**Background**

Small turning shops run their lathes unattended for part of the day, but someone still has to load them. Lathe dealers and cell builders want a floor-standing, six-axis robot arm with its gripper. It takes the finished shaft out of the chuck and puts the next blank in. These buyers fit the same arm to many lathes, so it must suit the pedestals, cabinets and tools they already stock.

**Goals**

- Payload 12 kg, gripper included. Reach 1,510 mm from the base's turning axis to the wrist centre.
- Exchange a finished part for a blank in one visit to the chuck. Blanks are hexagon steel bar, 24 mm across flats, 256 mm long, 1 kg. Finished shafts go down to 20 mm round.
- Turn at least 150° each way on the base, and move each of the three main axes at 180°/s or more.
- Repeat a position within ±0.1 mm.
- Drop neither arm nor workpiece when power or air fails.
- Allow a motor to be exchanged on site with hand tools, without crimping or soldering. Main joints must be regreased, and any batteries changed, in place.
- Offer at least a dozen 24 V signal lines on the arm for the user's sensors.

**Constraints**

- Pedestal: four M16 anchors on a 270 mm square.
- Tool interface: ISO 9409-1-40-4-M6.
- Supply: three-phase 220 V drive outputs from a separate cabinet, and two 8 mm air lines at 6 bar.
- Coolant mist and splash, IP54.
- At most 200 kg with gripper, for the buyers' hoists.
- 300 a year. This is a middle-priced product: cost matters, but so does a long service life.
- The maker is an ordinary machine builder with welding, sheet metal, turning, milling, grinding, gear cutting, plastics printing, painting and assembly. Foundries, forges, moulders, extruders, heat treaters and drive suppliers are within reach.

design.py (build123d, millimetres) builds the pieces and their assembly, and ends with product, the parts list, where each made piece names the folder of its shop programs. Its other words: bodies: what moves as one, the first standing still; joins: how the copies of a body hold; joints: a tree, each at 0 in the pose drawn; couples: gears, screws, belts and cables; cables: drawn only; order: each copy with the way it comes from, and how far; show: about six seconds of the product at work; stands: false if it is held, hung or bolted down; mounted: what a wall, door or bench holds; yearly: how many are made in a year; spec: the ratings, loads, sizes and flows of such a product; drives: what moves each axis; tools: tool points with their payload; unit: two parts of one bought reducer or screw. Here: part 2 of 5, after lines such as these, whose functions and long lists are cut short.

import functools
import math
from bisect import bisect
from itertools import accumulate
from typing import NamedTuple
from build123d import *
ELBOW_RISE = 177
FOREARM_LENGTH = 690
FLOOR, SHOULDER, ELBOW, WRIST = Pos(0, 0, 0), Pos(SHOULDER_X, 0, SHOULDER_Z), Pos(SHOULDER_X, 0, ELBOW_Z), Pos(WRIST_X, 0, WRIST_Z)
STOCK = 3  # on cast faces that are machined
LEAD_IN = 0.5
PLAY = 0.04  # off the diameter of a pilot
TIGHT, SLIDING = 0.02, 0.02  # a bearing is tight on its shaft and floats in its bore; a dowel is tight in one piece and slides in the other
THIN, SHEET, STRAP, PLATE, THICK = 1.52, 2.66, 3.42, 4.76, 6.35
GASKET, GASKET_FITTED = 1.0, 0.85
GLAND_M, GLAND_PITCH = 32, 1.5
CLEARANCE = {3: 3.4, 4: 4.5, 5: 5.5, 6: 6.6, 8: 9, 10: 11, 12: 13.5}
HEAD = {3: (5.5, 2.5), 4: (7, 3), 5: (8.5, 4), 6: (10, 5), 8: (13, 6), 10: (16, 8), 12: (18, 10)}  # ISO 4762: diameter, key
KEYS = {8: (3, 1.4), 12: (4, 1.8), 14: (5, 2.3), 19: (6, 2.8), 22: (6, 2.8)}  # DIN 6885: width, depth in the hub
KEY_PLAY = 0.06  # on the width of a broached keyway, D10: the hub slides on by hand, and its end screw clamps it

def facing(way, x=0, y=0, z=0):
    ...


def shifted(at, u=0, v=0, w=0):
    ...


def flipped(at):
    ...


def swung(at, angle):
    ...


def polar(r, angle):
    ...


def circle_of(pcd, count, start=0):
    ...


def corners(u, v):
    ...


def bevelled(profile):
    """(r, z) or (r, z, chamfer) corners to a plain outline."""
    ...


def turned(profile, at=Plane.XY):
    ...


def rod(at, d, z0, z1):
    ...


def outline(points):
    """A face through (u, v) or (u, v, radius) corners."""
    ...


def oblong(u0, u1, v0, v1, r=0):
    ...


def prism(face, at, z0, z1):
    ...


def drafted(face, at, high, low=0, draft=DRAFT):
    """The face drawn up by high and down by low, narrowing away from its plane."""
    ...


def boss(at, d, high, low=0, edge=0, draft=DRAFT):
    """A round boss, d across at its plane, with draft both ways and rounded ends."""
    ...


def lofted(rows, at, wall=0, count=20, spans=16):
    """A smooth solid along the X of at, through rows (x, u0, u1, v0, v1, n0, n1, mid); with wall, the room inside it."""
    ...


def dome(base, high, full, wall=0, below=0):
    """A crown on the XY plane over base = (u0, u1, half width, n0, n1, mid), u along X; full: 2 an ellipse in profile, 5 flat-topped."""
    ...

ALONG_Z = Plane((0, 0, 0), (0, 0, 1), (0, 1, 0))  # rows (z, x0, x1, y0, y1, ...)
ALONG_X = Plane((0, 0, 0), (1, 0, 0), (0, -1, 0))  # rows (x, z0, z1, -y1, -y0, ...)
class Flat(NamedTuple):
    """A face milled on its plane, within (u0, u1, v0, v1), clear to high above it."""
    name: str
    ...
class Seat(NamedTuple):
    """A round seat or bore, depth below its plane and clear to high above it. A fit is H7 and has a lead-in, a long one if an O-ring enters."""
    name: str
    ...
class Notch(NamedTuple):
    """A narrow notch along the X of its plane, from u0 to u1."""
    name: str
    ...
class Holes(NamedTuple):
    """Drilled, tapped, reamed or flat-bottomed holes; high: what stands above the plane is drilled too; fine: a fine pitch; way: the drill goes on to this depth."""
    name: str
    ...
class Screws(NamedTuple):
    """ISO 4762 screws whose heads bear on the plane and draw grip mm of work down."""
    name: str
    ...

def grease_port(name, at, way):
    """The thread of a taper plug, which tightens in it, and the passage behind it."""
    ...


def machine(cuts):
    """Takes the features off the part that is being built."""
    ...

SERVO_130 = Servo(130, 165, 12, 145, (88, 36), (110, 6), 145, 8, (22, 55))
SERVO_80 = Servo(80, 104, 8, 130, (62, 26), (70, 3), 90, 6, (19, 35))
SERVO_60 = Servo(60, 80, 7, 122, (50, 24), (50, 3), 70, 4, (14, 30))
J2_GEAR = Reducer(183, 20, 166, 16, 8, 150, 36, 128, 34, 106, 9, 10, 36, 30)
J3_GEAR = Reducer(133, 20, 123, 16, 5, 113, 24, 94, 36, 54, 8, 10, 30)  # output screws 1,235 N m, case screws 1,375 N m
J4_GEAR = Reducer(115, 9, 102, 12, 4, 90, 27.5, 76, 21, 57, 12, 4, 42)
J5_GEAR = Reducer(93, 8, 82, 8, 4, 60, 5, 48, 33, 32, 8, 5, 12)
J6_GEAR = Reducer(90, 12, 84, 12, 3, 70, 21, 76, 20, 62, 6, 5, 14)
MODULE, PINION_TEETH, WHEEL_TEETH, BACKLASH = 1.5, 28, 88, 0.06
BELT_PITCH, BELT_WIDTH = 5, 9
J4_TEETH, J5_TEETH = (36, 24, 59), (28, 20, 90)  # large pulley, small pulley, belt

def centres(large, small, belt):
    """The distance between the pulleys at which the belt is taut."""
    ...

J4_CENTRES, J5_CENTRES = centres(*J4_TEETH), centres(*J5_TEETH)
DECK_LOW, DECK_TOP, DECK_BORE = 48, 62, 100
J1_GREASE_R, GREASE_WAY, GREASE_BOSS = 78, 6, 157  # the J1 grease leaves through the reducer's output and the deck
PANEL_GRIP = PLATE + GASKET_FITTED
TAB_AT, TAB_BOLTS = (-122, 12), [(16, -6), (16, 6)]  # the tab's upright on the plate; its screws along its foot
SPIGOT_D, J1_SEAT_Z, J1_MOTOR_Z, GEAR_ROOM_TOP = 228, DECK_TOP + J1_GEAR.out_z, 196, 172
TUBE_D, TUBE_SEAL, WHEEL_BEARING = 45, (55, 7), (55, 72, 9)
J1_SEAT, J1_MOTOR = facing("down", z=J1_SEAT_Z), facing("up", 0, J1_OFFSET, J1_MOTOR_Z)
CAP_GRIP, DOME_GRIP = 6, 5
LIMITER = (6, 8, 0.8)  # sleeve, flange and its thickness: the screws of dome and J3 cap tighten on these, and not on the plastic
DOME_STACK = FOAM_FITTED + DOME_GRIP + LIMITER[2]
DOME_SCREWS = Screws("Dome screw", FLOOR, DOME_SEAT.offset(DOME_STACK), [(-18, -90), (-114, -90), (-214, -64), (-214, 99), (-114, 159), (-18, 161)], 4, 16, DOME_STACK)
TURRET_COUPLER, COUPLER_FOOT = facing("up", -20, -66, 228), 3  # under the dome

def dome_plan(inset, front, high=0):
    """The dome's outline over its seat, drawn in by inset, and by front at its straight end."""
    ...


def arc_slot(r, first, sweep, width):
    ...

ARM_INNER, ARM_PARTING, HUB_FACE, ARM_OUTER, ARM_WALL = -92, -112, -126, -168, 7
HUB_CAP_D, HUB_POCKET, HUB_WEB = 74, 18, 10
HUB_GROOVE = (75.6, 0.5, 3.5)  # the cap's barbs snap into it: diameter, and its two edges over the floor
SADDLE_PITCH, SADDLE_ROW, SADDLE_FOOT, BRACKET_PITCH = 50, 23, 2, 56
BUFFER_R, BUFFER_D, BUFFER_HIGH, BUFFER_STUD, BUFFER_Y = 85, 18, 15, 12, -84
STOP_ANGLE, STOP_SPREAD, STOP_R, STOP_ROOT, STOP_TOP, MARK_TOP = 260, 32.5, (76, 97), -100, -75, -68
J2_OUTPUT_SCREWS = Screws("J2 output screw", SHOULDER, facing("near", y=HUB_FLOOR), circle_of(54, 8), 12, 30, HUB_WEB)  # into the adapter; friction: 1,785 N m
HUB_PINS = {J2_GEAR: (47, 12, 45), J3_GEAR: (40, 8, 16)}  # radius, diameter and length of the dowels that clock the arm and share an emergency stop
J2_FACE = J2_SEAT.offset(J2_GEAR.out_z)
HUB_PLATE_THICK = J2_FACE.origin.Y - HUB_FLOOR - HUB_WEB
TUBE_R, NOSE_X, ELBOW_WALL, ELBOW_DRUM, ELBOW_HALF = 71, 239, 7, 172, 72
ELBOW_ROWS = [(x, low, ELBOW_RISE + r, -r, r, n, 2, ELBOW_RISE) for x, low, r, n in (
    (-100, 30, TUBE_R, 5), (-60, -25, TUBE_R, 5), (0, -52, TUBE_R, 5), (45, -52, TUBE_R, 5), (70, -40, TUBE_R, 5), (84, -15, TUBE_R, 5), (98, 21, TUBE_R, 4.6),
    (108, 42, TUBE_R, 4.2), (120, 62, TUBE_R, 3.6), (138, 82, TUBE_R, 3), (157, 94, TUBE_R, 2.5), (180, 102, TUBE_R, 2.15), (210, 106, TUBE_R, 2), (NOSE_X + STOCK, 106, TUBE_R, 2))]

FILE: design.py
BACK_LEAN, BACK_OUT, BACK_MIDDLE = 20, 88, 133
_way = Vector(-1, 0, 0).rotate(Axis.Y, BACK_LEAN)
BACK_SEAT = shifted(Plane(_way * BACK_OUT, Vector(0, 0, 1).rotate(Axis.Y, BACK_LEAN), _way), BACK_MIDDLE)
BACK_COVER = (-100, 99, 70.5, 2.7, 2, 24)
HOOD_X, HOOD_Y, HOOD_TURN = 80, -72, 11
HOOD_SEAT = facing("near", HOOD_X, HOOD_Y, ELBOW_RISE)
USER_SEAT = facing("far", HOOD_X + 9, -HOOD_Y, ELBOW_RISE - 6)  # its opening also gives a hand and a tension meter the way to the J4 belt
PAD_ANGLES, PAD_WIDTH, PAD_TOP = (31, 69), 18, -89
POSTS = Holes("Accessory", facing("up", 100, 0, 260), corners(35, 40), 8, 14, "tap", True)
J3_SEAT_Y, J3_MOTOR_Y, J3_CAP_Y, J3_WEB, J3_SEAL = -62, -14, 66, 16, (30, 70, 10)
J3_BOSS_R, J3_COLLAR_R, J3_COLLAR_THICK = 68, 80, 8  # behind the sunk case face a collar joins the reducer's boss to the side wall all round
J4_SEAT_X, J4_WEB, J4_PLATE_X, J4_SEAL = 163, 14, 100, (100, 120, 12)
J4_BEARING = (100, 125, 13)  # 45 ahead of the reducer's own bearing, it takes over half of the forearm's tilting moment
BACK_OPENING, HOOD_OPENING, USER_OPENING = [(-73, -56, 22), (74, -56, 52), (74, 56, 52), (-73, 56, 22)], (-20, 20, -22, 22, 10), (-46, 46, -30, 30, 8)
J3_SEAT, J3_MOTOR, J3_CAP = facing("near", y=J3_SEAT_Y), facing("far", y=J3_MOTOR_Y), facing("far", y=J3_CAP_Y)
J4_SEAT, NOSE = facing("front", J4_SEAT_X, 0, ELBOW_RISE), facing("front", NOSE_X, 0, ELBOW_RISE)
J4_MOTOR = facing("rear", J4_PLATE_X - PLATE, 0, ELBOW_RISE - J4_CENTRES)
NOSE_BORE, NOSE_DEPTH = 132, 13
J3_CASE_SCREWS = Screws("J3 case screw", ELBOW, J3_SEAT.offset(J3_GEAR.flange), J3_GEAR.bolts, 5, 30, J3_GEAR.flange)
J3_MOTOR_SCREWS = Screws("J3 motor screw", ELBOW, J3_MOTOR.offset(SERVO_80.flange), SERVO_80.bolts, 6, 16, SERVO_80.flange)
J3_CAP_GRIP = DOME_STACK - LIMITER[2] - GASKET_FITTED  # it takes the same sleeves as the dome
J3_CAP_SCREWS = Screws("J3 cap screw", ELBOW, J3_CAP.offset(DOME_STACK), circle_of(128, 4), 4, 14, DOME_STACK)
J4_CASE_SCREWS = Screws("J4 case screw", ELBOW, J4_SEAT.offset(J4_GEAR.flange), J4_GEAR.bolts, 4, 20, J4_GEAR.flange)
J4_PLATE_SCREWS = Screws("J4 plate screw", ELBOW, J4_MOTOR, [(u, v - 14) for u, v in corners(42, 11)], 5, 16, PLATE)
BACK_GRIP = 10
BACK_SCREWS = Screws("Rear cover screw", ELBOW, BACK_SEAT.offset(BACK_GRIP + GASKET_FITTED), [(-82, -30), (-82, 30), (82, 26), (82, -26)], 5, 20, BACK_GRIP + GASKET_FITTED)
HOOD_SCREWS = Screws("Hood screw", ELBOW, flipped(HOOD_SEAT).offset(14), corners(28, 15), 5, 25, 14)
USER_SCREWS = Screws("User plate screw", ELBOW, USER_SEAT.offset(PANEL_GRIP), corners(52, 35), 4, 12, PANEL_GRIP)
J3_OUTLET = grease_port("J3 grease outlet", facing("down", 0, -31, 1 - ELBOW_DRUM / 2), 36)._replace(high=1.5)  # the plug sits a little under the drum's skin
ELBOW_COUPLER, LUG_THICK = facing("rear", 14, 0, 192), 10  # on lugs of the casting, in the rear opening: the cover carries nothing
ELBOW_COUPLER_SCREWS = Screws("Elbow coupler screw", ELBOW, ELBOW_COUPLER.offset(COUPLER_FOOT), [(-32, 0), (32, 0)], 4, 10, COUPLER_FOOT)
ELBOW_TAB = swung(shifted(ELBOW_COUPLER, -38.5, 32), 90)  # the wrist's leads are tied to it, behind J4
ELBOW_TAB_SCREWS = Screws("Elbow tab screw", ELBOW, ELBOW_TAB.offset(STRAP), [(-u, v) for u, v in TAB_BOLTS], 4, 10, STRAP)
J4_BEARING_SEAT = NOSE.offset(-NOSE_DEPTH)
J4_SEAL_SEAT = J4_BEARING_SEAT.offset(-J4_BEARING[2] - 0.5)
ELBOW_CUTS = [
    Seat("J3 case face", J3_SEAT, 138, high=12),
    Seat("J3 case pilot", J3_SEAT, J3_GEAR.pilot, J3_GEAR.back + 1, fit=True, ring=True),
    Notch("J3 zero notch", swung(facing("near", y=-ELBOW_HALF), STOP_ANGLE), 73, ELBOW_DRUM / 2 + 1, 6),
    J3_CASE_SCREWS.taps(),
    Seat("Hood face", HOOD_SEAT, 160, high=5),
    HOOD_SCREWS.holes_from_joint(),
    Seat("J3 cap face", J3_CAP, 146, high=7),
    Seat("J3 motor face", J3_MOTOR, 110, high=5),
    Seat("J3 motor pilot", J3_MOTOR, SERVO_80.pilot[0], J3_WEB + 1, fit=True, through=True),
    J3_MOTOR_SCREWS.taps(), J3_OUTLET, J3_CAP_SCREWS.taps(through=12),
    Flat("User plate face", USER_SEAT, (-95, 95, -66, 66), 5),
    USER_SCREWS.taps(),
    HOOD_SCREWS.counterbores(5, d=12),
    Seat("Nose", NOSE, 156, high=STOCK + 1),
    Seat("Output flange recess", NOSE, NOSE_BORE, NOSE_DEPTH),
    Seat("J4 bearing seat", J4_BEARING_SEAT, J4_BEARING[1] + SLIDING, J4_BEARING[2] + 0.5, fit=True),
    Seat("J4 seal seat", J4_SEAL_SEAT, J4_SEAL[1], J4_SEAL[2] + 1, fit=True),
    Notch("J4 zero notch", swung(NOSE, -90), TUBE_R + 1, TUBE_R + 5, 4),
    Seat("J4 case face", J4_SEAT, 116.5, high=5),
    Seat("J4 case pilot", J4_SEAT, J4_GEAR.pilot, J4_WEB + 1, fit=True, through=True),
    J4_CASE_SCREWS.taps(through=J4_WEB + 1),
    Flat("Rear cover face", BACK_SEAT, (-190, 170, -140, 140)),
    BACK_SCREWS.taps(through=15),
    Holes("J4 plate seat", J4_MOTOR.offset(STOCK - PLATE), J4_PLATE_SCREWS.points, 23, STOCK, "flat", True),
    J4_PLATE_SCREWS.taps(through=16),
    Holes("Coupler seat", ELBOW_COUPLER.offset(STOCK), ELBOW_COUPLER_SCREWS.points, 16, STOCK, "flat", True),
    Holes("Cable tab seat", ELBOW_TAB.offset(STOCK), [(-TAB_BOLTS[0][0], 0)], 30, STOCK, "flat", True),
    ELBOW_COUPLER_SCREWS.taps(through=LUG_THICK + 0.5), ELBOW_TAB_SCREWS.taps(through=LUG_THICK + 0.5),
    Holes("Post top", POSTS.at.offset(STOCK + 1), POSTS.points, 24, STOCK + 1, "flat", True),
    POSTS,
]


@functools.cache
def elbow_outside():
    with BuildPart() as elbow:
        add(lofted(ELBOW_ROWS, ALONG_X, count=30, spans=20))
        add(boss(facing("near"), ELBOW_DRUM, ELBOW_HALF, ELBOW_HALF, 9))
        add(prism(oblong(-300, 300, -200, 200), BACK_SEAT, STOCK, 200), mode=Mode.SUBTRACT)
        add(drafted(arc_slot(BUFFER_R, PAD_ANGLES[0], PAD_ANGLES[1] - PAD_ANGLES[0], PAD_WIDTH + 1.5), facing("near", y=-55), -PAD_TOP - 55))  # J3 stop
        add(turned([(0, -62), (70, -62), (68.5, -16), (63, -6), (62, STOCK), (0, STOCK)], HOOD_SEAT))
        add(drafted(oblong(-62, 62, -45, 45, 11), USER_SEAT.offset(-32), 32 + STOCK, draft=2))
        for point in POSTS.points:
            add(turned([(0, -45), (11, -45), (11, -10), (10, -8), (10, STOCK), (0, STOCK)], shifted(POSTS.at, *point)))
        add(drafted(oblong(NOSE_X - 12, NOSE_X + 2, ELBOW_RISE - 75, ELBOW_RISE - 67), facing("near"), 6, 6))  # J4 zero mark
    return elbow.solid()

@functools.cache
def elbow_room():
    bore, pilot, span = J3_GEAR.pilot / 2 - STOCK + 0.5, SERVO_80.pilot[0] / 2 - STOCK, J3_MOTOR_Y - J3_SEAT_Y
    with BuildPart() as room:
        add(lofted(ELBOW_ROWS, ALONG_X, ELBOW_WALL + 1, count=30, spans=20))
        add(boss(facing("near"), ELBOW_DRUM - 2 * ELBOW_WALL - 2, ELBOW_HALF - 15, ELBOW_HALF - 15, 6))
        add(prism(oblong(-300, 300, -200, 200), BACK_SEAT, -13, 200), mode=Mode.SUBTRACT)
        add(prism(oblong(-200, 200, -300, 200), J4_SEAT, -J4_WEB, 200), mode=Mode.SUBTRACT)
        add(turned([(0, 20), (J3_COLLAR_R, 20), (J3_COLLAR_R, -J3_COLLAR_THICK, 3), (J3_BOSS_R, -J3_COLLAR_THICK, 3), (J3_BOSS_R, -span - STOCK, 4), (0, -span - STOCK)], J3_SEAT), mode=Mode.SUBTRACT)
        add(rod(J3_CAP, 146, -10, 10), mode=Mode.SUBTRACT)
        add(prism(oblong(-42, 42, -29, 29, 8), HOOD_SEAT, -17, 10), mode=Mode.SUBTRACT)
        add(prism(oblong(-61, 61, -44, 44, 10), USER_SEAT, -16, 10), mode=Mode.SUBTRACT)
        add(rod(J3_OUTLET.at, 19, -24, 0), mode=Mode.SUBTRACT)
        for u, v in J4_PLATE_SCREWS.points:
            add(prism(oblong(*sorted((u * 35 / 42, u * 75 / 42)), v - 7, v + 7, 6), J4_MOTOR.offset(-PLATE), -15, 2), mode=Mode.SUBTRACT)
        for (u, v), low in zip(ELBOW_COUPLER_SCREWS.points, (22, 6)):  # the near lug carries the cable tab too
            add(prism(oblong(*sorted((u - math.copysign(5.5, u), 2.2 * u)), -6, low, 5), ELBOW_COUPLER, -LUG_THICK, STOCK - 1), mode=Mode.SUBTRACT)
        add(prism(outline(BACK_OPENING), BACK_SEAT, -20, 14))
        add(turned([(0, 22), (bore, 22), (bore, J3_WEB - span, 2), (pilot, J3_WEB - span), (pilot, -span - 8), (0, -span - 8)], J3_SEAT))
        add(rod(J3_CAP, 113, -14, 14))
        add(prism(oblong(*HOOD_OPENING), HOOD_SEAT, -24, 14))
        add(prism(oblong(*USER_OPENING), USER_SEAT, -24, 14))
        add(turned([(0, -J4_WEB - 3), (J4_GEAR.pilot / 2 - STOCK, -J4_WEB - 3), (J4_GEAR.pilot / 2 - STOCK, STOCK), (58.5, STOCK), (61, 12), (61, 28), (58.5, 33), (58.5, 95), (0, 95)], J4_SEAT))
    return room.part.solids().sort_by(SortBy.VOLUME)[-1]


def make_elbow():
    with BuildPart() as elbow:
        add(elbow_outside())
        add(elbow_room(), mode=Mode.SUBTRACT)
        machine(ELBOW_CUTS)
    return elbow.part


# ---------------------------------------------------------------- rear cover, on its seat
BACK_HIGH, COVER_WALL = 45, 4.5
BACK_CUTS = [Flat("Joint face", facing("down"), (-170, 170, -140, 140)), BACK_SCREWS._replace(grip=BACK_GRIP).holes_from_joint(facing("up", z=BACK_GRIP)),
             BACK_SCREWS.counterbores(22, facing("up", z=BACK_GRIP))]


@functools.cache
def rear_cover_outside():
    return dome(BACK_COVER, BACK_HIGH, 2, below=STOCK)


@functools.cache
def rear_cover_room():
    with BuildPart() as room:
        add(dome(BACK_COVER, BACK_HIGH, 2, COVER_WALL + 0.5, below=STOCK + 2))
        for u, v in BACK_SCREWS.points:
            add(drafted(oblong(*sorted((u - math.copysign(8, u), u * 1.4)), v - 8.5, v + 8.5, 8), facing("up", z=-8), 50, draft=-2), mode=Mode.SUBTRACT)
    return room.solid()


def make_rear_cover():
    with BuildPart() as cover:
        add(rear_cover_outside())
        add(rear_cover_room(), mode=Mode.SUBTRACT)
        machine(BACK_CUTS)
    return cover.part


# ---------------------------------------------------------------- cable hood, on its seat; X points away from the spout
HOOD_HIGH, HOOD_BASE = 90, (-90, 56, 61, 1.3, 2.5, 4)
HOOD_PLACE = HOOD_SEAT.offset(GASKET_FITTED).location * Rot(0, 0, 90 - HOOD_TURN)
SPOUT_LEAN = 13
SPOUT = Plane((-56, 0, 60), (0, 1, 0), Vector(-1, 0, 0).rotate(Axis.Y, SPOUT_LEAN))
SPOUT_FACE, SPOUT_WALL = SPOUT.offset(-1.5), 9
HOOD_INLET = Plane(HOOD_PLACE * SPOUT_FACE.location)
HOOD_POINTS = [tuple(Vector(u, v).rotate(Axis.Z, HOOD_TURN - 90))[:2] for u, v in HOOD_SCREWS.points]
HOOD_CUTS = [Flat("Joint face", facing("down"), (-140, 130, -130, 130)), Holes("Hood screw", facing("down"), [(u, -v) for u, v in HOOD_POINTS], 5, 13, "tap"),
             Seat("Conduit inlet face", SPOUT_FACE, 44, high=3), Holes("Conduit gland", SPOUT_FACE, [(0, 0)], GLAND_M, SPOUT_WALL, "tap", fine=GLAND_PITCH)]


@functools.cache
def hood_outside():
    with BuildPart() as hood:
        add(dome(HOOD_BASE, HOOD_HIGH, 6, below=STOCK))
        add(prism(oblong(-90, 90, -150, 150), SPOUT, 0, 60), mode=Mode.SUBTRACT)
    return hood.solid()


@functools.cache
def hood_room():
    with BuildPart() as room:
        add(dome(HOOD_BASE, HOOD_HIGH, 6, COVER_WALL + 0.5))
        add(prism(oblong(-90, 90, -150, 150), SPOUT, -SPOUT_WALL, 60), mode=Mode.SUBTRACT)
        add(rod(Plane.XY, 200, -5, 12), mode=Mode.SUBTRACT)
        add(Rot(0, 0, HOOD_TURN - 90) * prism(oblong(-20, 20, -38, 38, 12), Plane.XY, -12, 16))
    return room.solid()


def make_cable_hood():
    with BuildPart() as hood:
        add(hood_outside())
        add(hood_room(), mode=Mode.SUBTRACT)
        machine(HOOD_CUTS)
    return hood.part


# ================================================================ forearm, about the wrist centre
ROOT_X, ROOT_THICK, ROOT_PILOT, FOREARM_WALL = NOSE_X + 1 - FOREARM_LENGTH, 12, 88, 6.5
FOREARM_ROWS = [(x, -z, z, -y, y, n, n, 0) for x, z, y, n in (
    (ROOT_X - STOCK, 70.5, 70.5, 2), (-440, 67, 67, 2), (-425, 60, 60, 2), (-409, 54, 54, 2), (-393, 50, 50, 2), (-375, 48.5, 48.5, 2), (-300, 48.5, 48.5, 2),
    (-255, 50.5, 51, 2.05), (-225, 52, 55, 2.3), (-200, 51, 62, 2.8), (-175, 46, 65, 3))]
SCALLOP = (6.5, 35, 12)  # radius round the screw, flare of each flank, and reach outward
CHEEK_IN, CHEEK_OUT, CHEEK_FLOOR, CHEEK_RIM = 50, 70, 58, 11
FORK_HALF = 52  # the cast faces of the fork stand back from its bosses, clear of the wrist's nose and zero mark
COVER_FRONT_R, COVER_REAR_R, COVER_REAR_X, COVER_HIGH = 61, 53, -173, 22
COVER_POINTS = [(55.5, 0), *((u, side * v) for u, v in ((19, 52), (-91, 51), (-200, 39)) for side in (1, -1))]
FORK_ROOT = [(-128, 75), (-128, 54), (-96, 20, 25), (-96, -20, 25), (-128, -54), (-128, -75), (90, -75), (90, 75)]
J5_NOSE, J5_PLATE_Y, J5_BEARING = (72, 28), -55, (60, 78, 10)
J5_SEAL, J5_BEARING_Y, J5_HOUSING_X = (65, 80, 8), CHEEK_IN + 1, -24  # a lip seal shuts the fork behind the floating bearing; ahead of this X its housing joins the rim
J5_SEAT = facing("far", y=-CHEEK_FLOOR - J5_GEAR.flange)
J5_MOTOR = facing("far", -J5_CENTRES, J5_PLATE_Y)
COVER_SEATS = [facing("near", y=-CHEEK_OUT), facing("far", y=CHEEK_OUT)]
J5_SEAL_SEAT = COVER_SEATS[1].offset(-J5_SEAL[2])
ROOT_SCREWS = Screws("Forearm screw", WRIST, facing("front", ROOT_X + ROOT_THICK), circle_of(118, 8), 6, 25, ROOT_THICK)
J5_CASE_SCREWS = Screws("J5 case screw", WRIST, flipped(J5_SEAT), J5_GEAR.bolts, 4, 16, J5_GEAR.flange)
J5_PLATE_SCREWS = Screws("J5 plate screw", WRIST, flipped(J5_MOTOR).offset(PLATE), [(-40, 0), (41, 12), (41, -12)], 5, 12, PLATE)
COVER_GRIP = 9
COVER_SCREWS = [Screws(f"{name} cover screw", WRIST, at.offset(COVER_GRIP + GASKET_FITTED), COVER_POINTS, 4, 20, COVER_GRIP + GASKET_FITTED) for name, at in zip(("Belt", "Cable"), COVER_SEATS)]
TOP_PAD = facing("up", -175, 0, 63)
BUNDLE_SEAT, BUNDLE_D, BUNDLE_PITCH = swung(facing("far", -112, CHEEK_FLOOR), -90), 12, 28  # the saddle that holds the wrist's leads between J4 and J5
BUNDLE_SCREWS = Screws("Forearm saddle screw", WRIST, BUNDLE_SEAT.offset(SADDLE_FOOT), [(-BUNDLE_PITCH / 2, 0), (BUNDLE_PITCH / 2, 0)], 4, 10, SADDLE_FOOT)
FOREARM_CUTS = [
    Flat("Belt cover face", COVER_SEATS[0], (-300, 140, -130, 130)),
    Seat("J5 case face", facing("near", y=-CHEEK_FLOOR), 96, high=4),
    Seat("J5 case pilot", facing("near", y=-CHEEK_FLOOR), J5_NOSE[0], CHEEK_FLOOR - CHEEK_IN + 0.5, fit=True, through=True, ring=True),
    Flat("J5 plate seat", flipped(J5_MOTOR), (-50, 53, -35, 35), CHEEK_OUT + J5_PLATE_Y + 1, 30),
    J5_CASE_SCREWS.taps(through=CHEEK_FLOOR - CHEEK_IN + 0.5), J5_PLATE_SCREWS.taps(through=11), COVER_SCREWS[0].taps(),
    Flat("Cable cover face", COVER_SEATS[1], (-300, 140, -130, 130)),
    Seat("J5 seal seat", COVER_SEATS[1], J5_SEAL[1], J5_SEAL[2], fit=True),
    Seat("J5 bearing seat", J5_SEAL_SEAT, J5_BEARING[1] + SLIDING, 12.5, fit=True, through=True),  # the reducer locates the wrist along its axis
    Flat("Saddle seat", BUNDLE_SEAT, (-22, 22, -33, 17), 3, 5),
    COVER_SCREWS[1].taps(), BUNDLE_SCREWS.taps(through=14),
    Flat("Root face", facing("rear", ROOT_X), (-140, 140, -140, 145)),
    Seat("Root pilot", facing("rear", ROOT_X), ROOT_PILOT, 8, fit=True, ring=True),
    Notch("J4 zero notch", swung(facing("rear", ROOT_X), 90), TUBE_R + 1, TUBE_R + 5, 4),
    ROOT_SCREWS.holes_from_joint(),
    Flat("Top pad", TOP_PAD, (-40, 40, -45, 45), 4),
    Holes("Accessory", TOP_PAD, [(0, -14), (0, 14)], 5, 8, "tap", True),
]


def cheek(inset=0):
    """The outline of the wrist covers, drawn in all round."""
    lean = math.degrees(math.asin((COVER_FRONT_R - COVER_REAR_R) / -COVER_REAR_X))
    front, rear = COVER_FRONT_R - inset, COVER_REAR_R - inset
    a, b = Vector(*polar(front, 90 + lean)), Vector(*polar(rear, 90 + lean)) + Vector(COVER_REAR_X, 0)
    c, d = Vector(b.X, -b.Y), Vector(a.X, -a.Y)
    return Face(Wire([Edge.make_line(a, b), Edge.make_three_point_arc(b, (COVER_REAR_X - rear, 0, 0), c), Edge.make_line(c, d), Edge.make_three_point_arc(d, (front, 0, 0), a)]))


@functools.cache
def forearm_outside():
    with BuildPart() as arm:
        add(lofted(FOREARM_ROWS, ALONG_X, count=28))
        add(drafted(cheek(-CHEEK_OUT * math.tan(math.radians(1))), facing("near"), CHEEK_OUT + STOCK, CHEEK_OUT + STOCK, 1))
        add(drafted(oblong(-193, -157, 48, TOP_PAD.origin.Z + 2, 2), facing("near"), 24, 24))
        add(drafted(oblong(ROOT_X - 2, ROOT_X + 9, -75, -62), facing("near"), 6, 6))  # J4 zero mark
        add(drafted(outline([(56, -15), (71, -15, 1), (71, -2), (65, -1.5), (65, 1.5), (71, 2), (71, 15, 1), (56, 15)]), facing("near", y=-FORK_HALF), 8))  # J5 zero mark
    return arm.solid()


def scallops():
    """A flared groove for each screw of the root."""
    r, flare, out = SCALLOP
    apex = r / math.sin(math.radians(flare))
    half = (apex + out) * math.tan(math.radians(flare))
    groove = outline([(-apex, 0, r), (out, -half), (out, half)])
    return [prism(groove, swung(shifted(ROOT_SCREWS.at, u, v), math.degrees(math.atan2(v, u))), 0, 48) for u, v in ROOT_SCREWS.points]


@functools.cache
def forearm_room():
    bore = FOREARM_ROWS[5][2] - FOREARM_WALL
    block = [(-210, -36, 14), (-137, -44, 5), (-105, -14, 12), (-105, 14, 12), (-137, 44, 5), (-210, 36, 14)]
    with BuildPart() as room:
        add(turned([(0, ROOT_X - 14), (bore, ROOT_X - 14), (bore, -300), (bore + 2, -240), (bore, -205), (0, -205)], facing("front")))
        add(prism(outline(block), facing("near"), -CHEEK_IN + 1, CHEEK_IN - 5))
        add(prism(oblong(-34, 34, -32, 32, 6), J5_MOTOR, -12, 15))
        add(prism(oblong(-210, -140, -33, 33, 20), facing("far"), 40, CHEEK_OUT))  # way of the wrist leads
        for at in COVER_SEATS:
            add(prism(cheek(CHEEK_RIM), at, CHEEK_FLOOR + 1.5 - CHEEK_OUT, 12))
        add(prism(outline(FORK_ROOT), facing("near"), -FORK_HALF, FORK_HALF))
        add(rod(facing("far"), 94, CHEEK_IN, CHEEK_OUT + 14), mode=Mode.SUBTRACT)
        add(prism(oblong(J5_HOUSING_X, 70, -70, 70), facing("far"), CHEEK_FLOOR, CHEEK_OUT + 14), mode=Mode.SUBTRACT)
        add(rod(facing("near"), 94, CHEEK_IN, FORK_HALF + 1), mode=Mode.SUBTRACT)
        add(rod(facing("near"), J5_NOSE[0] - 5, 40, CHEEK_OUT))
        add(rod(facing("far"), J5_BEARING[1] - 5, 40, CHEEK_OUT + 12))
    return room.solid()


def make_forearm():
    with BuildPart() as arm:
        add(forearm_outside())
        add(forearm_room(), mode=Mode.SUBTRACT)
        add(scallops(), mode=Mode.SUBTRACT)
        machine(FOREARM_CUTS)
    return arm.part


# ---------------------------------------------------------------- wrist cover, on its joint face
COVER_HEADS = facing("up", z=COVER_GRIP)
NOTCH, NOTCH_OUT = 4.9, 16  # the screw seats run out through the edge
COVER_NOTCHES = [Flat("Screw notch", COVER_HEADS, (u - NOTCH, u + (NOTCH if v else NOTCH_OUT), v - (NOTCH_OUT if v < 0 else NOTCH), v + (NOTCH_OUT if v > 0 else NOTCH)), COVER_HIGH - COVER_GRIP + 1, 4.8)
                 for u, v in COVER_POINTS]
COVER_CUTS = [Flat("Joint face", facing("down"), (-300, 140, -130, 130)), *COVER_NOTCHES,
              Holes("Cover screw", COVER_HEADS, COVER_POINTS, CLEARANCE[4], COVER_GRIP + 0.5)]


@functools.cache
def wrist_cover_outside():
    with BuildPart() as cover:
        add(drafted(cheek(), facing("up", z=-STOCK), COVER_HIGH + STOCK, draft=2))
        fillet(cover.edges().group_by(Axis.Z)[-1], 14)
    return cover.solid()


@functools.cache
def wrist_cover_room():
    with BuildPart() as room:
        add(drafted(cheek(CHEEK_RIM - 0.5), facing("up", z=-STOCK - 2), COVER_HIGH - 4 + STOCK + 2, draft=2))
        fillet(room.edges().group_by(Axis.Z)[-1], 7)
        for point in COVER_POINTS:  # a boss behind each screw seat
            add(boss(facing("down", *point, COVER_HIGH), 2 * (NOTCH + COVER_WALL), COVER_HIGH + STOCK + 3, draft=2), mode=Mode.SUBTRACT)
    return room.solid()


def make_wrist_cover():
    with BuildPart() as cover:
        add(wrist_cover_outside())
        add(wrist_cover_room(), mode=Mode.SUBTRACT)
        machine(COVER_CUTS)
    return cover.part


# ================================================================ wrist body, about the wrist centre
WRIST_LOW, WRIST_TOP, WRIST_HALF, WRIST_BARREL, CAP_HIGH = -83, 55, 47, 86, 17
WRIST_ROWS = [(z, -x, x, -y, y, n, n, 0) for z, x, y, n in (
    (WRIST_LOW - STOCK, 48, 48, 2), (-66, 48, 48, 2), (-42, 50, 45.5, 2.2), (0, 55, 45, 2.8), (38, 57, 45, 3), (WRIST_TOP + STOCK, 57, 45, 3))]
J5_FACE_Y = J5_SEAT.origin.Y + J5_GEAR.out_z
J5_WEB, TRUNNION_PILOT, TRUNNION_PCD = 6, 44, 52
J6_SEAT = facing("down", z=WRIST_LOW)
WRIST_MARK = swung(facing("near", y=-49), -90)  # its notch meets the fork's at J5, and the flange's at J6
HOSE_OUTLET = Holes("Hose gland", facing("rear", -51, 0, -12), [(0, 0)], 16, 10, "tap", fine=GLAND_PITCH)
HOSE_SEAT, HOSE_STRIP_HALF = swung(facing("far", 0, 45.5, -62), 90), 7  # X runs down; the hose bracket lies in a slot, and its button heads pass inside the fork
HOSE_BRACKET_SCREWS = Screws("Hose bracket screw", WRIST, HOSE_SEAT.offset(SHEET), [(5, 0), (15, 0)], 3, 8, SHEET)
J5_OUTPUT_SCREWS = Screws("J5 output screw", WRIST, facing("far", y=J5_FACE_Y + J5_WEB), J5_GEAR.out_bolts, 5, 14, J5_WEB)
TRUNNION_SCREWS = Screws("Trunnion screw", WRIST, facing("far", y=CHEEK_IN + 16), circle_of(TRUNNION_PCD, 4, 45), 4, 25, CHEEK_IN + 16 - WRIST_HALF)
J6_CASE_SCREWS = Screws("J6 case screw", WRIST, J6_SEAT.offset(J6_GEAR.flange), J6_GEAR.bolts, 3, 20, J6_GEAR.flange)
WRIST_CAP_SCREWS = Screws("Wrist cap screw", WRIST, facing("up", z=WRIST_TOP + CAP_GRIP + GASKET_FITTED), corners(41, 27), 4, 14, CAP_GRIP + GASKET_FITTED)
WRIST_CUTS = [
    Seat("Reducer side", facing("near", y=-WRIST_HALF), 92, high=4),
    Seat("Zero mark face", shifted(WRIST_MARK, 66), 24, high=STOCK + 1), Notch("Zero notch", WRIST_MARK, 57, 74, 3),
    Seat("Reducer recess", facing("near", y=-WRIST_HALF), J5_NOSE[0] + 2, WRIST_HALF + J5_FACE_Y - 3),
    Seat("J5 output pilot", facing("near", y=J5_FACE_Y - 3), J5_GEAR.out_d, 3, fit=True),
    J5_OUTPUT_SCREWS.holes_from_joint(),
    Seat("Trunnion side", facing("far", y=WRIST_HALF), 92, high=4),
    Seat("Trunnion pilot", facing("far", y=WRIST_HALF), TRUNNION_PILOT, 15, fit=True, through=True),
    Seat("Screw head face", J5_OUTPUT_SCREWS.at, TRUNNION_PILOT - 1.5, high=4),
    Flat("Hose bracket seat", HOSE_SEAT, (-3.5, 30, -HOSE_STRIP_HALF - 0.2, HOSE_STRIP_HALF + 0.2), 4, 3.2),
    TRUNNION_SCREWS.taps(), HOSE_BRACKET_SCREWS.taps(),
    Flat("J6 case face", J6_SEAT, (-120, 120, -120, 120)),
    Seat("J6 case pilot", J6_SEAT, J6_GEAR.pilot, J6_GEAR.back + 1, fit=True, ring=True),
    J6_CASE_SCREWS.taps(),
    Flat("Cap face", facing("up", z=WRIST_TOP), (-125, 125, -120, 120)),
    WRIST_CAP_SCREWS.taps(),
    Holes("Hose gland seat", HOSE_OUTLET.at.offset(6), HOSE_OUTLET.points, 25, 6, "flat", True), HOSE_OUTLET,
]


@functools.cache
def wrist_outside():
    with BuildPart() as wrist:
        add(lofted(WRIST_ROWS, ALONG_Z, count=12))
        add(boss(facing("near"), WRIST_BARREL + 2, WRIST_HALF + 2, WRIST_HALF + 2))
        add(drafted(oblong(-6, 6, -73, -58), facing("near", y=-40), 11))  # J5 zero mark
    return wrist.solid()


@functools.cache
def wrist_room():
    bore = J6_GEAR.pilot - 5
    with BuildPart() as room:
        add(prism(oblong(-43, 43, J5_FACE_Y + J5_WEB + 2, 33, 24), Plane.XY, -46, WRIST_TOP + 14))
        add(turned([(0, WRIST_LOW - 14), (bore / 2, WRIST_LOW - 14), (bore / 2, -46), (24, -40), (0, -40)]))
        add(rod(facing("far"), TRUNNION_PILOT - 5, 20, WRIST_HALF + 12))
    return room.solid()


def make_wrist_body():
    with BuildPart() as wrist:
        add(wrist_outside())
        add(wrist_room(), mode=Mode.SUBTRACT)
        machine(WRIST_CUTS)
    return wrist.part


WRIST_CAP, WRIST_CAP_OPENING = (-57, 57, 45, 3, 3, 0), (-42, 42, -31, 31, 26)
WRIST_CAP_HEADS = facing("up", z=CAP_GRIP)
WRIST_CAP_CUTS = [Flat("Joint face", facing("down"), (-125, 125, -120, 120)), WRIST_CAP_SCREWS.counterbores(11, WRIST_CAP_HEADS, 9.5), WRIST_CAP_SCREWS.holes(WRIST_CAP_HEADS)]


@functools.cache
def wrist_cap_outside():
    return dome(WRIST_CAP, CAP_HIGH, 2.8, below=STOCK)


def wrist_cap_room():
    with BuildPart() as room:
        add(drafted(oblong(*WRIST_CAP_OPENING), facing("up", z=-STOCK - 2), CAP_HIGH - 1, draft=8))
        fillet(room.edges().group_by(Axis.Z)[-1], 6)
    return room.solid()


def make_wrist_cap():
    with BuildPart() as cap:
        add(wrist_cap_outside())
        add(wrist_cap_room(), mode=Mode.SUBTRACT)
        machine(WRIST_CAP_CUTS)
    return cap.part


# ================================================================ moulded covers
SHELL, DOME_EDGE = 3, 15
DOME_PROFILE = [(-265, -6), (-255, 11), (-235, 29), (-213, 39), (-191, 45), (-152, 50), (-114, 50), (-75, 46), (-32, 39), (8, 33)]
DOME_LEAN = ((-2, 0), (26, 9), (56, 23))  # height, inset
J3_CAP_SIZE = (140, 60, 20)  # diameter, height, edge


def dome_skin(wall):
    crown = [(u + wall * 0.9 * (u < -200), h - wall * 1.05, 0) for u, h in DOME_PROFILE]
    side = Face(Wire([Edge.make_spline(crown), Edge.make_line(crown[-1], (crown[-1][0], -12, 0)), Edge.make_line((crown[-1][0], -12, 0), crown[0])]))
    with BuildPart() as skin:
        add(Solid.make_loft([dome_plan(inset + wall * 1.07, h / 30 + wall, h) for h, inset in DOME_LEAN]))
        add(prism(side, facing("near"), -200, 200), mode=Mode.INTERSECT)
        fillet(skin.edges().filter_by(lambda e: e.center().Z > 5).sort_by(SortBy.LENGTH)[-1], DOME_EDGE - wall)
    return skin.solid()


def flute(point, outward, low, d, high):
    """The scallop that a screw's head and key stand in, open to the outside."""
    at = Plane((*point, low), (*outward, 0), (0, 0, -1))
    return at.location * Solid.make_loft([(Pos(0, 0, -h) * oblong(-r, 30, -r, r, r - 0.5)).outer_wire() for h, r in ((0, d / 2), (high, d / 2 + high / 55))])


DOME_OUTWARD = [(0, -1), (0, -1), (-0.6, -0.8), (-0.8, 0.6), (-0.2, 1), (0, 1)]


@functools.cache
def dome_outside():
    with BuildPart() as shell:
        add(dome_skin(0))
        split(bisect_by=Plane.XY)
        add([flute(p, way, DOME_GRIP, 9, 62) for p, way in zip(DOME_SCREWS.points, DOME_OUTWARD)], mode=Mode.SUBTRACT)
        with Locations(*DOME_SCREWS.points):
            Cylinder(LIMITER[0] / 2 + 0.2, 2 * DOME_GRIP + 1, mode=Mode.SUBTRACT)
    return shell.solid()


@functools.cache
def dome_room():
    with BuildPart() as room:
        add(dome_skin(SHELL))
        add([flute(p, way, -4, 9 + 2 * SHELL - 1, 66) for p, way in zip(DOME_SCREWS.points, DOME_OUTWARD)], mode=Mode.SUBTRACT)
    return room.solid()


def make_dome():
    with BuildPart() as shell:
        add(dome_outside())
        add(dome_room(), mode=Mode.SUBTRACT)
    return shell.part


def cap_outside(size, screws):
    d, high, edge = size
    with BuildPart() as cap:
        add(boss(Plane.XY, d, high, edge=edge, draft=1))
        add([flute(p, p, J3_CAP_GRIP, HEAD[screws.m][0] + 2, high) for p in screws.points], mode=Mode.SUBTRACT)
        with Locations(*screws.points):
            Cylinder(LIMITER[0] / 2 + 0.2, 2 * J3_CAP_GRIP + 1, mode=Mode.SUBTRACT)
    return cap.solid()


def cap_room(size, screws):
    d, high, edge = size
    with BuildPart() as room:
        add(boss(facing("up", z=-1), d - 2 * SHELL, high - SHELL + 1, edge=edge - SHELL, draft=1))
        add([flute(p, p, -2, HEAD[screws.m][0] + 1.5 + 2 * SHELL, high + 4) for p in screws.points], mode=Mode.SUBTRACT)
    return room.solid()


def make_j3_motor_cap():
    with BuildPart() as cap:
        add(cap_outside(J3_CAP_SIZE, J3_CAP_SCREWS))
        add(cap_room(J3_CAP_SIZE, J3_CAP_SCREWS), mode=Mode.SUBTRACT)
    return cap.part


# ================================================================ turned pieces; profiles are (r, z, chamfer)
C = LEAD_IN
RING_CORD, RING_DEPTH, RING_WIDTH, RING_STRETCH = 2, 1.5, 2.7, 1.02


def ring_groove(pilot, z):
    """For an O-ring that seals in a bore of the pilot's size: squeezed by a quarter, the groove filled to 78 %."""
    root, half = pilot / 2 - RING_DEPTH, RING_WIDTH / 2
    return turned([(root, z - half), (pilot / 2 + 1, z - half), (pilot / 2 + 1, z + half), (root, z + half)])


def lathe_part(profile, cuts=(), groove=None):
    with BuildPart() as part:
        with BuildSketch(Plane.XZ):
            add(outline(bevelled(profile)))
        revolve(axis=Axis.Z)
        if groove:
            add(ring_groove(*groove), mode=Mode.SUBTRACT)
        machine(cuts)
    return part.part


def keyway(d, z0, z1, play=0):
    width, deep = KEYS[d]
    return prism(oblong(0, d / 2 + deep, -(width + play) / 2, (width + play) / 2), Plane.XY, z0, z1)


def tooth_gaps(teeth, z0, z1):
    """What the hob takes from a blank: a ring with involute teeth inside it, a tooth of the gear on +X."""
    pitch_r = MODULE * teeth / 2
    base, root, tip = pitch_r * math.cos(math.radians(20)), pitch_r - 1.25 * MODULE, pitch_r + MODULE + 0.3

    def half(r):
        roll = math.acos(min(base / r, 1))
        return math.degrees((math.pi * MODULE / 2 - BACKLASH) / (2 * pitch_r) + math.tan(math.radians(20)) - math.radians(20) - math.tan(roll) + roll)

    flank = [(r, half(r)) for r in (root, (root + tip) / 2, tip)]
    edges = []
    for k in range(teeth):
        a = 360 * k / teeth
        left, right = [(*polar(r, a - h), 0) for r, h in flank], [(*polar(r, a + h), 0) for r, h in flank[::-1]]
        edges += [Edge.make_three_point_arc(*left), Edge.make_line(left[-1], right[0]), Edge.make_three_point_arc(*right),
                  Edge.make_line(right[-1], (*polar(root, a + 360 / teeth - flank[0][1]), 0))]
    return prism(Face(Wire.make_circle(tip + 2), [Wire(edges)]), Plane.XY, z0, z1)


# J1: cable tube, centre gear and pinion
TUBE_BORE, TUBE_PILOT, TUBE_FLANGE, OUTPUT_SPIGOT = 41, (48, 14), (70, 4), 6
TUBE_SEAT = facing("up", z=DECK_TOP - OUTPUT_SPIGOT)
TUBE_GAP = 2  # under the J1 motor's flange, which turns over the tube's end
TUBE_LENGTH = J1_MOTOR_Z - TUBE_GAP - TUBE_SEAT.origin.Z
TUBE_SCREWS = Screws("Tube screw", FLOOR, flipped(TUBE_SEAT).offset(TUBE_FLANGE[1]), circle_of(58, 4, 45), 4, 12, TUBE_FLANGE[1])

J1_TUBE = [(TUBE_BORE / 2, -TUBE_FLANGE[1], 1.5), (TUBE_FLANGE[0] / 2, -TUBE_FLANGE[1], C), (TUBE_FLANGE[0] / 2, 0, C), ((TUBE_PILOT[0] - PLAY) / 2, 0),
           ((TUBE_PILOT[0] - PLAY) / 2, TUBE_PILOT[1], C), ((TUBE_D - PLAY) / 2, TUBE_PILOT[1]), ((TUBE_D - PLAY) / 2, TUBE_LENGTH, 0.8), (TUBE_BORE / 2, TUBE_LENGTH, 0.6)]
J1_TUBE_RING = (TUBE_PILOT[0], 8)
J1_TUBE_CUTS = [TUBE_SCREWS.holes(facing("down", z=-TUBE_FLANGE[1]))]
WHEEL_Z, WHEEL_WIDTH, WHEEL_BORE, WHEEL_PILOT = 143, 20, 48, (58, 6.5)
WHEEL_SHOULDER = GEAR_ROOM_TOP + 1 - WHEEL_Z  # the gear runs in the reducer below its teeth, and in the turret above them
WHEEL_HUB = (WHEEL_BEARING[0] + TIGHT, WHEEL_SHOULDER + WHEEL_BEARING[2])
WHEEL_SCREWS = Screws("Centre gear screw", FLOOR, facing("up", z=WHEEL_Z + WHEEL_WIDTH), circle_of(82, 6), 5, 30, WHEEL_WIDTH)
WHEEL_TIP, PINION_TIP = MODULE * (WHEEL_TEETH + 2) / 2, MODULE * (PINION_TEETH + 2) / 2
WHEEL = [(WHEEL_PILOT[0] / 2, 0, C), (WHEEL_TIP, 0, C), (WHEEL_TIP, WHEEL_WIDTH, C), (30, WHEEL_WIDTH, 1), (30, WHEEL_SHOULDER, C),
         (WHEEL_HUB[0] / 2, WHEEL_SHOULDER), (WHEEL_HUB[0] / 2, WHEEL_HUB[1], C), (WHEEL_BORE / 2, WHEEL_HUB[1], C), (WHEEL_BORE / 2, WHEEL_PILOT[1], C), (WHEEL_PILOT[0] / 2, WHEEL_PILOT[1])]
WHEEL_CUTS = [WHEEL_SCREWS.holes(facing("up", z=WHEEL_WIDTH))]
PINION_WIDTH, PINION_HUB = 24, 34
PINION_WASHER = (6.4, 30, 3)  # it spans the pinion's bore, and carries the end screw's whole preload to the hub
PINION_LENGTH = SERVO_130.shaft[1] - SERVO_130.pilot[1] - 1 + 0.5
PINION = [(SERVO_130.shaft[0] / 2, 0, C), (PINION_TIP, 0, C), (PINION_TIP, PINION_WIDTH, C), (PINION_HUB / 2, PINION_WIDTH, 1), (PINION_HUB / 2, PINION_LENGTH, C),
          (SERVO_130.shaft[0] / 2, PINION_LENGTH, C)]
J1_SHAFT = J1_MOTOR.location * Rot(0, 0, 180 / PINION_TEETH)
PINION_PLACE = J1_SHAFT * Pos(0, 0, -SERVO_130.shaft[1] - 0.5)


def make_j1_cable_tube():
    return lathe_part(J1_TUBE, J1_TUBE_CUTS, J1_TUBE_RING)


def make_centre_gear():
    with BuildPart() as gear:
        add(lathe_part(WHEEL, WHEEL_CUTS))
        add(tooth_gaps(WHEEL_TEETH, -1, WHEEL_WIDTH + 1), mode=Mode.SUBTRACT)
    return gear.part


def make_pinion():
    with BuildPart() as gear:
        add(lathe_part(PINION))
        add(tooth_gaps(PINION_TEETH, -1, PINION_WIDTH + 0.001), mode=Mode.SUBTRACT)
        add(keyway(SERVO_130.shaft[0], -1, PINION_LENGTH + 1, KEY_PLAY), mode=Mode.SUBTRACT)
    return gear.part


# J2 adapter: from the reducer's bolt circle to the smaller one under the hub cap
HUB_PLATE_RIM, HUB_PLATE_BODY = (180, 6), 140
HUB_PLATE_SHOULDER = J2_FACE.origin.Y - ARM_INNER - 1
HUB_PLATE_SCREWS = Screws("J2 adapter screw", FLOOR, J2_FACE.offset(11), J2_GEAR.out_bolts, J2_GEAR.out_m, 25, 11)
HUB_PLATE = [(0, 0), (J2_GEAR.out_d / 2, 0), (J2_GEAR.out_d / 2, -3, C), (HUB_PLATE_BODY / 2, -3, C), (HUB_PLATE_BODY / 2, HUB_PLATE_SHOULDER - HUB_PLATE_RIM[1]),
             (HUB_PLATE_RIM[0] / 2, HUB_PLATE_SHOULDER - HUB_PLATE_RIM[1], 1), (HUB_PLATE_RIM[0] / 2, HUB_PLATE_SHOULDER, 1), ((J2_GEAR.out_d - PLAY) / 2, HUB_PLATE_SHOULDER),
             ((J2_GEAR.out_d - PLAY) / 2, HUB_PLATE_THICK, C), (0, HUB_PLATE_THICK)]
_face, _heads = facing("up", z=HUB_PLATE_THICK), facing("up", z=HUB_PLATE_SCREWS.grip)
HUB_PLATE_CUTS = [HUB_PLATE_SCREWS.counterbores(HUB_PLATE_THICK - HUB_PLATE_SCREWS.grip, _heads), HUB_PLATE_SCREWS.holes(_heads),
                  Holes("J2 output screw", _face, J2_OUTPUT_SCREWS.points, J2_OUTPUT_SCREWS.m, HUB_PLATE_THICK + 0.5, "tap"),
                  Holes("Dowel", _face, [(0, HUB_PINS[J2_GEAR][0])], HUB_PINS[J2_GEAR][1] - 0.03, HUB_PLATE_THICK + 0.5, "ream"),
                  Holes("Grease way", _face, [(0, 0)], GREASE_WAY, HUB_PLATE_THICK + 0.5)]


def make_j2_output_adapter():
    return lathe_part(HUB_PLATE, HUB_PLATE_CUTS)


# Hub cap: eight fingers stand on the pocket's floor between the screw heads and snap into its groove. The notch at the bottom vents and drains the pocket,
# and takes the hook that pulls the cap for a grease change
HUB_CAP_HIGH, HUB_CAP_DISC, FINGER_THICK, FINGER_GAP, BARB = HUB_POCKET - 0.2, 4, 1.5, 16, 0.5
_r, _under = HUB_CAP_D / 2 - 0.1, HUB_CAP_HIGH - HUB_CAP_DISC
HUB_CAP = [(0, _under), (_r - FINGER_THICK, _under), (_r - FINGER_THICK, 0), (_r - 0.3, 0), (HUB_CAP_D / 2 + BARB, HUB_GROOVE[2] - BARB - 0.4), (HUB_CAP_D / 2 + BARB, HUB_GROOVE[2] - BARB),
           (_r, HUB_GROOVE[2] + 0.1), (_r, HUB_CAP_HIGH, C), (0, HUB_CAP_HIGH)]
HUB_CAP_CUTS = [Notch("Vent and pull notch", swung(facing("up", z=HUB_CAP_HIGH), -90), _r - 2.5, _r + 3, HUB_CAP_DISC + 0.5),
                *(Seat("Gap between fingers", facing("down", *point), FINGER_GAP, _under) for point in circle_of(2 * _r - 2, len(J2_OUTPUT_SCREWS.points)))]


def make_hub_cap():
    return lathe_part(HUB_CAP, HUB_CAP_CUTS)


# J4: output flange and cable tube
J4_FACE = J4_SEAT.offset(J4_GEAR.out_z)
SPOOL_LENGTH, SPOOL_FLOOR, SPOOL_FLANGE, SLEEVE_D, SLEEVE_BORE, SLEEVE_LENGTH = NOSE_X + 1 - J4_FACE.origin.X, 8, 12, 27, 23, 86
J4_OUTPUT_SCREWS = Screws("J4 output screw", ELBOW, J4_FACE.offset(SPOOL_FLOOR), J4_GEAR.out_bolts, 4, 14, SPOOL_FLOOR)
SPOOL_SHOULDER, SPOOL_PILOT = J4_BEARING_SEAT.origin.X - J4_FACE.origin.X, 6.5
SPOOL_STEP = SPOOL_SHOULDER - J4_BEARING[2] - 1  # the seal's track is a little smaller, so that the bearing passes it
SPOOL = [(SLEEVE_D / 2, 0, C), (J4_GEAR.out_d / 2, 0), (J4_GEAR.out_d / 2, -4, C), (J4_SEAL[0] / 2 - 0.05, -4, 2), (J4_SEAL[0] / 2 - 0.05, SPOOL_STEP - 0.5),
         ((J4_BEARING[0] + TIGHT) / 2, SPOOL_STEP), ((J4_BEARING[0] + TIGHT) / 2, SPOOL_SHOULDER), (54, SPOOL_SHOULDER, C), (54, SPOOL_LENGTH - SPOOL_FLANGE),
         (NOSE_BORE / 2 - 1, SPOOL_LENGTH - SPOOL_FLANGE, C), (NOSE_BORE / 2 - 1, SPOOL_LENGTH, C), ((ROOT_PILOT - PLAY) / 2, SPOOL_LENGTH),
         ((ROOT_PILOT - PLAY) / 2, SPOOL_LENGTH + SPOOL_PILOT, C), (39, SPOOL_LENGTH + SPOOL_PILOT, 1), (39, SPOOL_FLOOR, 2), (SLEEVE_D / 2, SPOOL_FLOOR, C)]
SPOOL_RING = (ROOT_PILOT, SPOOL_LENGTH + 3.7)
SLEEVE_SCREWS = Screws("J4 tube screw", ELBOW, J4_FACE.offset(SPOOL_FLOOR + 5), circle_of(38, 3), 3, 10, 5)
SPOOL_CUTS = [J4_OUTPUT_SCREWS.holes_from_joint(facing("up", z=SPOOL_FLOOR)), Holes("J4 tube screw", facing("down"), SLEEVE_SCREWS.points, SLEEVE_SCREWS.m, SPOOL_FLOOR + 0.5, "tap"),
              Holes("Forearm screw", facing("up", z=SPOOL_LENGTH), ROOT_SCREWS.points, 6, SPOOL_FLANGE + 0.5, "tap")]
SLEEVE = [(SLEEVE_BORE / 2, -SLEEVE_LENGTH, C), (SLEEVE_D / 2 - 0.1, -SLEEVE_LENGTH, C), (SLEEVE_D / 2 - 0.1, 0), (23.5, 0, C), (23.5, SLEEVE_SCREWS.grip, C), (SLEEVE_BORE / 2, SLEEVE_SCREWS.grip, 1.5)]
SLEEVE_CUTS = [SLEEVE_SCREWS.holes(facing("up", z=SLEEVE_SCREWS.grip))]


def make_j4_output_flange():
    return lathe_part(SPOOL, SPOOL_CUTS, SPOOL_RING)


def make_j4_cable_tube():
    return lathe_part(SLEEVE, SLEEVE_CUTS)


# belts and pulleys: HTD 5M
PITCH_LINE, BELT_BACK, GROOVE_D, GROOVE_DEEP, PULLEY_FACE = 0.572, 1.168, 3.175, 2.2, 11
BELT_TOOTH = [(0.58, 1.942), (1.069, 1.608), (1.436, 0.969), (1.8, 0)]
J4_INPUT_END, J5_INPUT_END, J5_COLLAR = 33.5, 15, 7.5
J4_BELT = Plane((118, 0, ELBOW_RISE), (0, 0, -1), (-1, 0, 0))  # X runs from the large pulley to the small one
J5_BELT = Plane((0, J5_SEAT.origin.Y - J5_COLLAR - PULLEY_FACE / 2, 0), (-1, 0, 0), (0, -1, 0))


def pulley_r(teeth):
    return teeth * BELT_PITCH / math.tau - PITCH_LINE


def on_belt(teeth, s, h):
    """The point s along the belt, clockwise from the top of the large pulley, and h outside its pitch line."""
    r1, r2, c = teeth[0] * BELT_PITCH / math.tau, teeth[1] * BELT_PITCH / math.tau, centres(*teeth)
    a = math.asin((r1 - r2) / c)
    run, wrap = c * math.cos(a), r2 * (math.pi - 2 * a)
    if s < run:
        return (r1 + h) * math.sin(a) + s * math.cos(a), (r1 + h) * math.cos(a) - s * math.sin(a)
    if s < run + wrap:
        t = math.pi / 2 - a - (s - run) / r2
        return c + (r2 + h) * math.cos(t), (r2 + h) * math.sin(t)
    if s < 2 * run + wrap:
        return c + (r2 + h) * math.sin(a) - (s - run - wrap) * math.cos(a), -(r2 + h) * math.cos(a) - (s - run - wrap) * math.sin(a)
    t = a - math.pi / 2 - (s - 2 * run - wrap) / r1
    return (r1 + h) * math.cos(t), (r1 + h) * math.sin(t)


def mesh_angles(teeth):
    """Where a belt tooth lies on the large and on the small pulley."""
    c = centres(*teeth)
    (x1, y1), (x2, y2) = on_belt(teeth, (teeth[2] - 0.5) * BELT_PITCH, 0), on_belt(teeth, (round(c / BELT_PITCH) + 2.5) * BELT_PITCH, 0)
    return math.degrees(math.atan2(y1, x1)), math.degrees(math.atan2(y2, x2 - c))


def belt(teeth):
    half, c = [(u, -PITCH_LINE - deep) for u, deep in BELT_TOOTH], centres(*teeth)
    inside = [on_belt(teeth, (k + 0.5) * BELT_PITCH + u, h) for k in range(teeth[2]) for u, h in [(-u, h) for u, h in half[::-1]] + half]
    r1, r2 = (n * BELT_PITCH / math.tau + BELT_BACK for n in teeth[:2])
    a = math.asin((r1 - r2) / c)
    top1, top2 = (r1 * math.sin(a), r1 * math.cos(a)), (c + r2 * math.sin(a), r2 * math.cos(a))
    with BuildPart() as part:
        with BuildLine() as back:
            Line(top1, top2)
            ThreePointArc(top2, (c + r2, 0), (top2[0], -top2[1]))
            Line((top2[0], -top2[1]), (top1[0], -top1[1]))
            ThreePointArc((top1[0], -top1[1]), (-r1, 0), top1)
        add(prism(Face(back.wire(), [Wire.make_polygon([(x, y, 0) for x, y in inside])]), Plane.XY, -BELT_WIDTH / 2, BELT_WIDTH / 2))
    return part.part


def grooves(teeth):
    with BuildSketch() as slots:
        with PolarLocations(pulley_r(teeth) - GROOVE_DEEP + GROOVE_D / 2 + 1, teeth):
            SlotCenterToCenter(2, GROOVE_D)
    return [prism(face, Plane.XY, -PULLEY_FACE / 2 - 0.001, PULLEY_FACE / 2 + 0.001) for face in slots.faces()]


J4_PULLEY_PLACE, J5_PULLEY_PLACE = (at.location * Rot(0, 0, mesh_angles(teeth)[0]) for at, teeth in ((J4_BELT, J4_TEETH), (J5_BELT, J5_TEETH)))
J4_SMALL_PLACE, J5_SMALL_PLACE = (at.location * Pos(centres(*teeth), 0) * Rot(0, 0, mesh_angles(teeth)[1]) for at, teeth in ((J4_BELT, J4_TEETH), (J5_BELT, J5_TEETH)))
J4_PULLEY_SEAT = J4_BELT.origin.X - (J4_SEAT_X - J4_INPUT_END)
J4_PULLEY_SCREWS = Screws("J4 pulley screw", ELBOW, Plane(J4_PULLEY_PLACE), circle_of(35.5, 6), 3, 16, -J4_PULLEY_SEAT)
J4_PULLEY = [(14.5, J4_PULLEY_SEAT, 0.3), (J4_GEAR.input_d / 2, J4_PULLEY_SEAT), (J4_GEAR.input_d / 2, J4_PULLEY_SEAT - 3, C), (24.5, J4_PULLEY_SEAT - 3, C), (24.5, -PULLEY_FACE / 2),
             (pulley_r(J4_TEETH[0]), -PULLEY_FACE / 2, 0.3), (pulley_r(J4_TEETH[0]), PULLEY_FACE / 2, 0.3), (22, PULLEY_FACE / 2, C), (22, 0), (14.5, 0, 0.3)]
J4_PULLEY_CUTS = [J4_PULLEY_SCREWS.holes(Plane.XY)]
J5_PULLEY_FLOOR = J5_INPUT_END - J5_COLLAR - PULLEY_FACE / 2 + 0.5
J5_PULLEY = [(J5_GEAR.input_d / 2, -PULLEY_FACE / 2, C), (pulley_r(J5_TEETH[0]), -PULLEY_FACE / 2, 0.3), (pulley_r(J5_TEETH[0]), PULLEY_FACE / 2, 0.3), (15, PULLEY_FACE / 2, C),
             (15, J5_PULLEY_FLOOR), (J5_GEAR.input_d / 2, J5_PULLEY_FLOOR, 0.3)]
SMALL_HUB, SMALL_RIM = (26, 8), 1.5
SET_SCREW_Z = PULLEY_FACE / 2 + SMALL_RIM + SMALL_HUB[1] / 2


def make_j4_pulley():
    with BuildPart() as pulley:
        add(lathe_part(J4_PULLEY, J4_PULLEY_CUTS))
        add(grooves(J4_TEETH[0]), mode=Mode.SUBTRACT)
    return pulley.part


def make_j5_pulley():
    with BuildPart() as pulley:
        add(lathe_part(J5_PULLEY))
        add(grooves(J5_TEETH[0]), mode=Mode.SUBTRACT)
        add(keyway(J5_GEAR.input_d, -PULLEY_FACE, PULLEY_FACE, KEY_PLAY), mode=Mode.SUBTRACT)
    return pulley.part


def motor_pulley(teeth):
    """A flanged pulley with its hub toward +Z, a keyway and a set screw's thread."""
    r, face, bore = pulley_r(teeth), PULLEY_FACE / 2, SERVO_60.shaft[0]
    rim, end = face + SMALL_RIM, face + SMALL_RIM + SMALL_HUB[1]
    with BuildPart() as pulley:
        add(turned([(bore / 2, -rim), (r + 2.5, -rim), (r + 2.5, -face), (r, -face), (r, face), (r + 2.5, face), (r + 2.5, rim), (SMALL_HUB[0] / 2, rim), (SMALL_HUB[0] / 2, end, C), (bore / 2, end, C)]))
        add(grooves(teeth), mode=Mode.SUBTRACT)
        add(keyway(bore, -20, 20), mode=Mode.SUBTRACT)
        add(rod(facing("far", z=SET_SCREW_Z), 4, 0, 20), mode=Mode.SUBTRACT)
    return pulley.part


# J5 trunnion and tool flange
TRUNNION_END, TRUNNION_BORE = TRUNNION_SCREWS.grip, 30
TRUNNION_SHOULDER, TRUNNION_RIM, TRUNNION_RECESS = J5_BEARING_Y + J5_BEARING[2] - WRIST_HALF, CHEEK_OUT - WRIST_HALF, 60  # the seal's track is a rim round the screw heads, with a 20 degree lead-in
TRUNNION = [(TRUNNION_BORE / 2, -6, 1.5), ((TRUNNION_PILOT - PLAY) / 2, -6, C), ((TRUNNION_PILOT - PLAY) / 2, 0), ((J5_BEARING[0] + TIGHT) / 2, 0, C), ((J5_BEARING[0] + TIGHT) / 2, TRUNNION_SHOULDER),
            (J5_SEAL[0] / 2, TRUNNION_SHOULDER), (J5_SEAL[0] / 2, TRUNNION_RIM - 3), (J5_SEAL[0] / 2 - 1.1, TRUNNION_RIM), (TRUNNION_RECESS / 2, TRUNNION_RIM, C), (TRUNNION_RECESS / 2, TRUNNION_END),
            (TRUNNION_BORE / 2, TRUNNION_END, 2)]
JACKING = circle_of(TRUNNION_PCD, 2)  # two M4 screws push the trunnion off the wrist, with its bearing on it
TRUNNION_CUTS = [TRUNNION_SCREWS.holes(facing("up", z=TRUNNION_END)), Holes("Jacking screw", facing("up", z=TRUNNION_END), JACKING, CLEARANCE[4], TRUNNION_END - 9, blind=True),
                 Holes("Jacking thread", facing("down"), JACKING, 4, 9.5, "tap")]
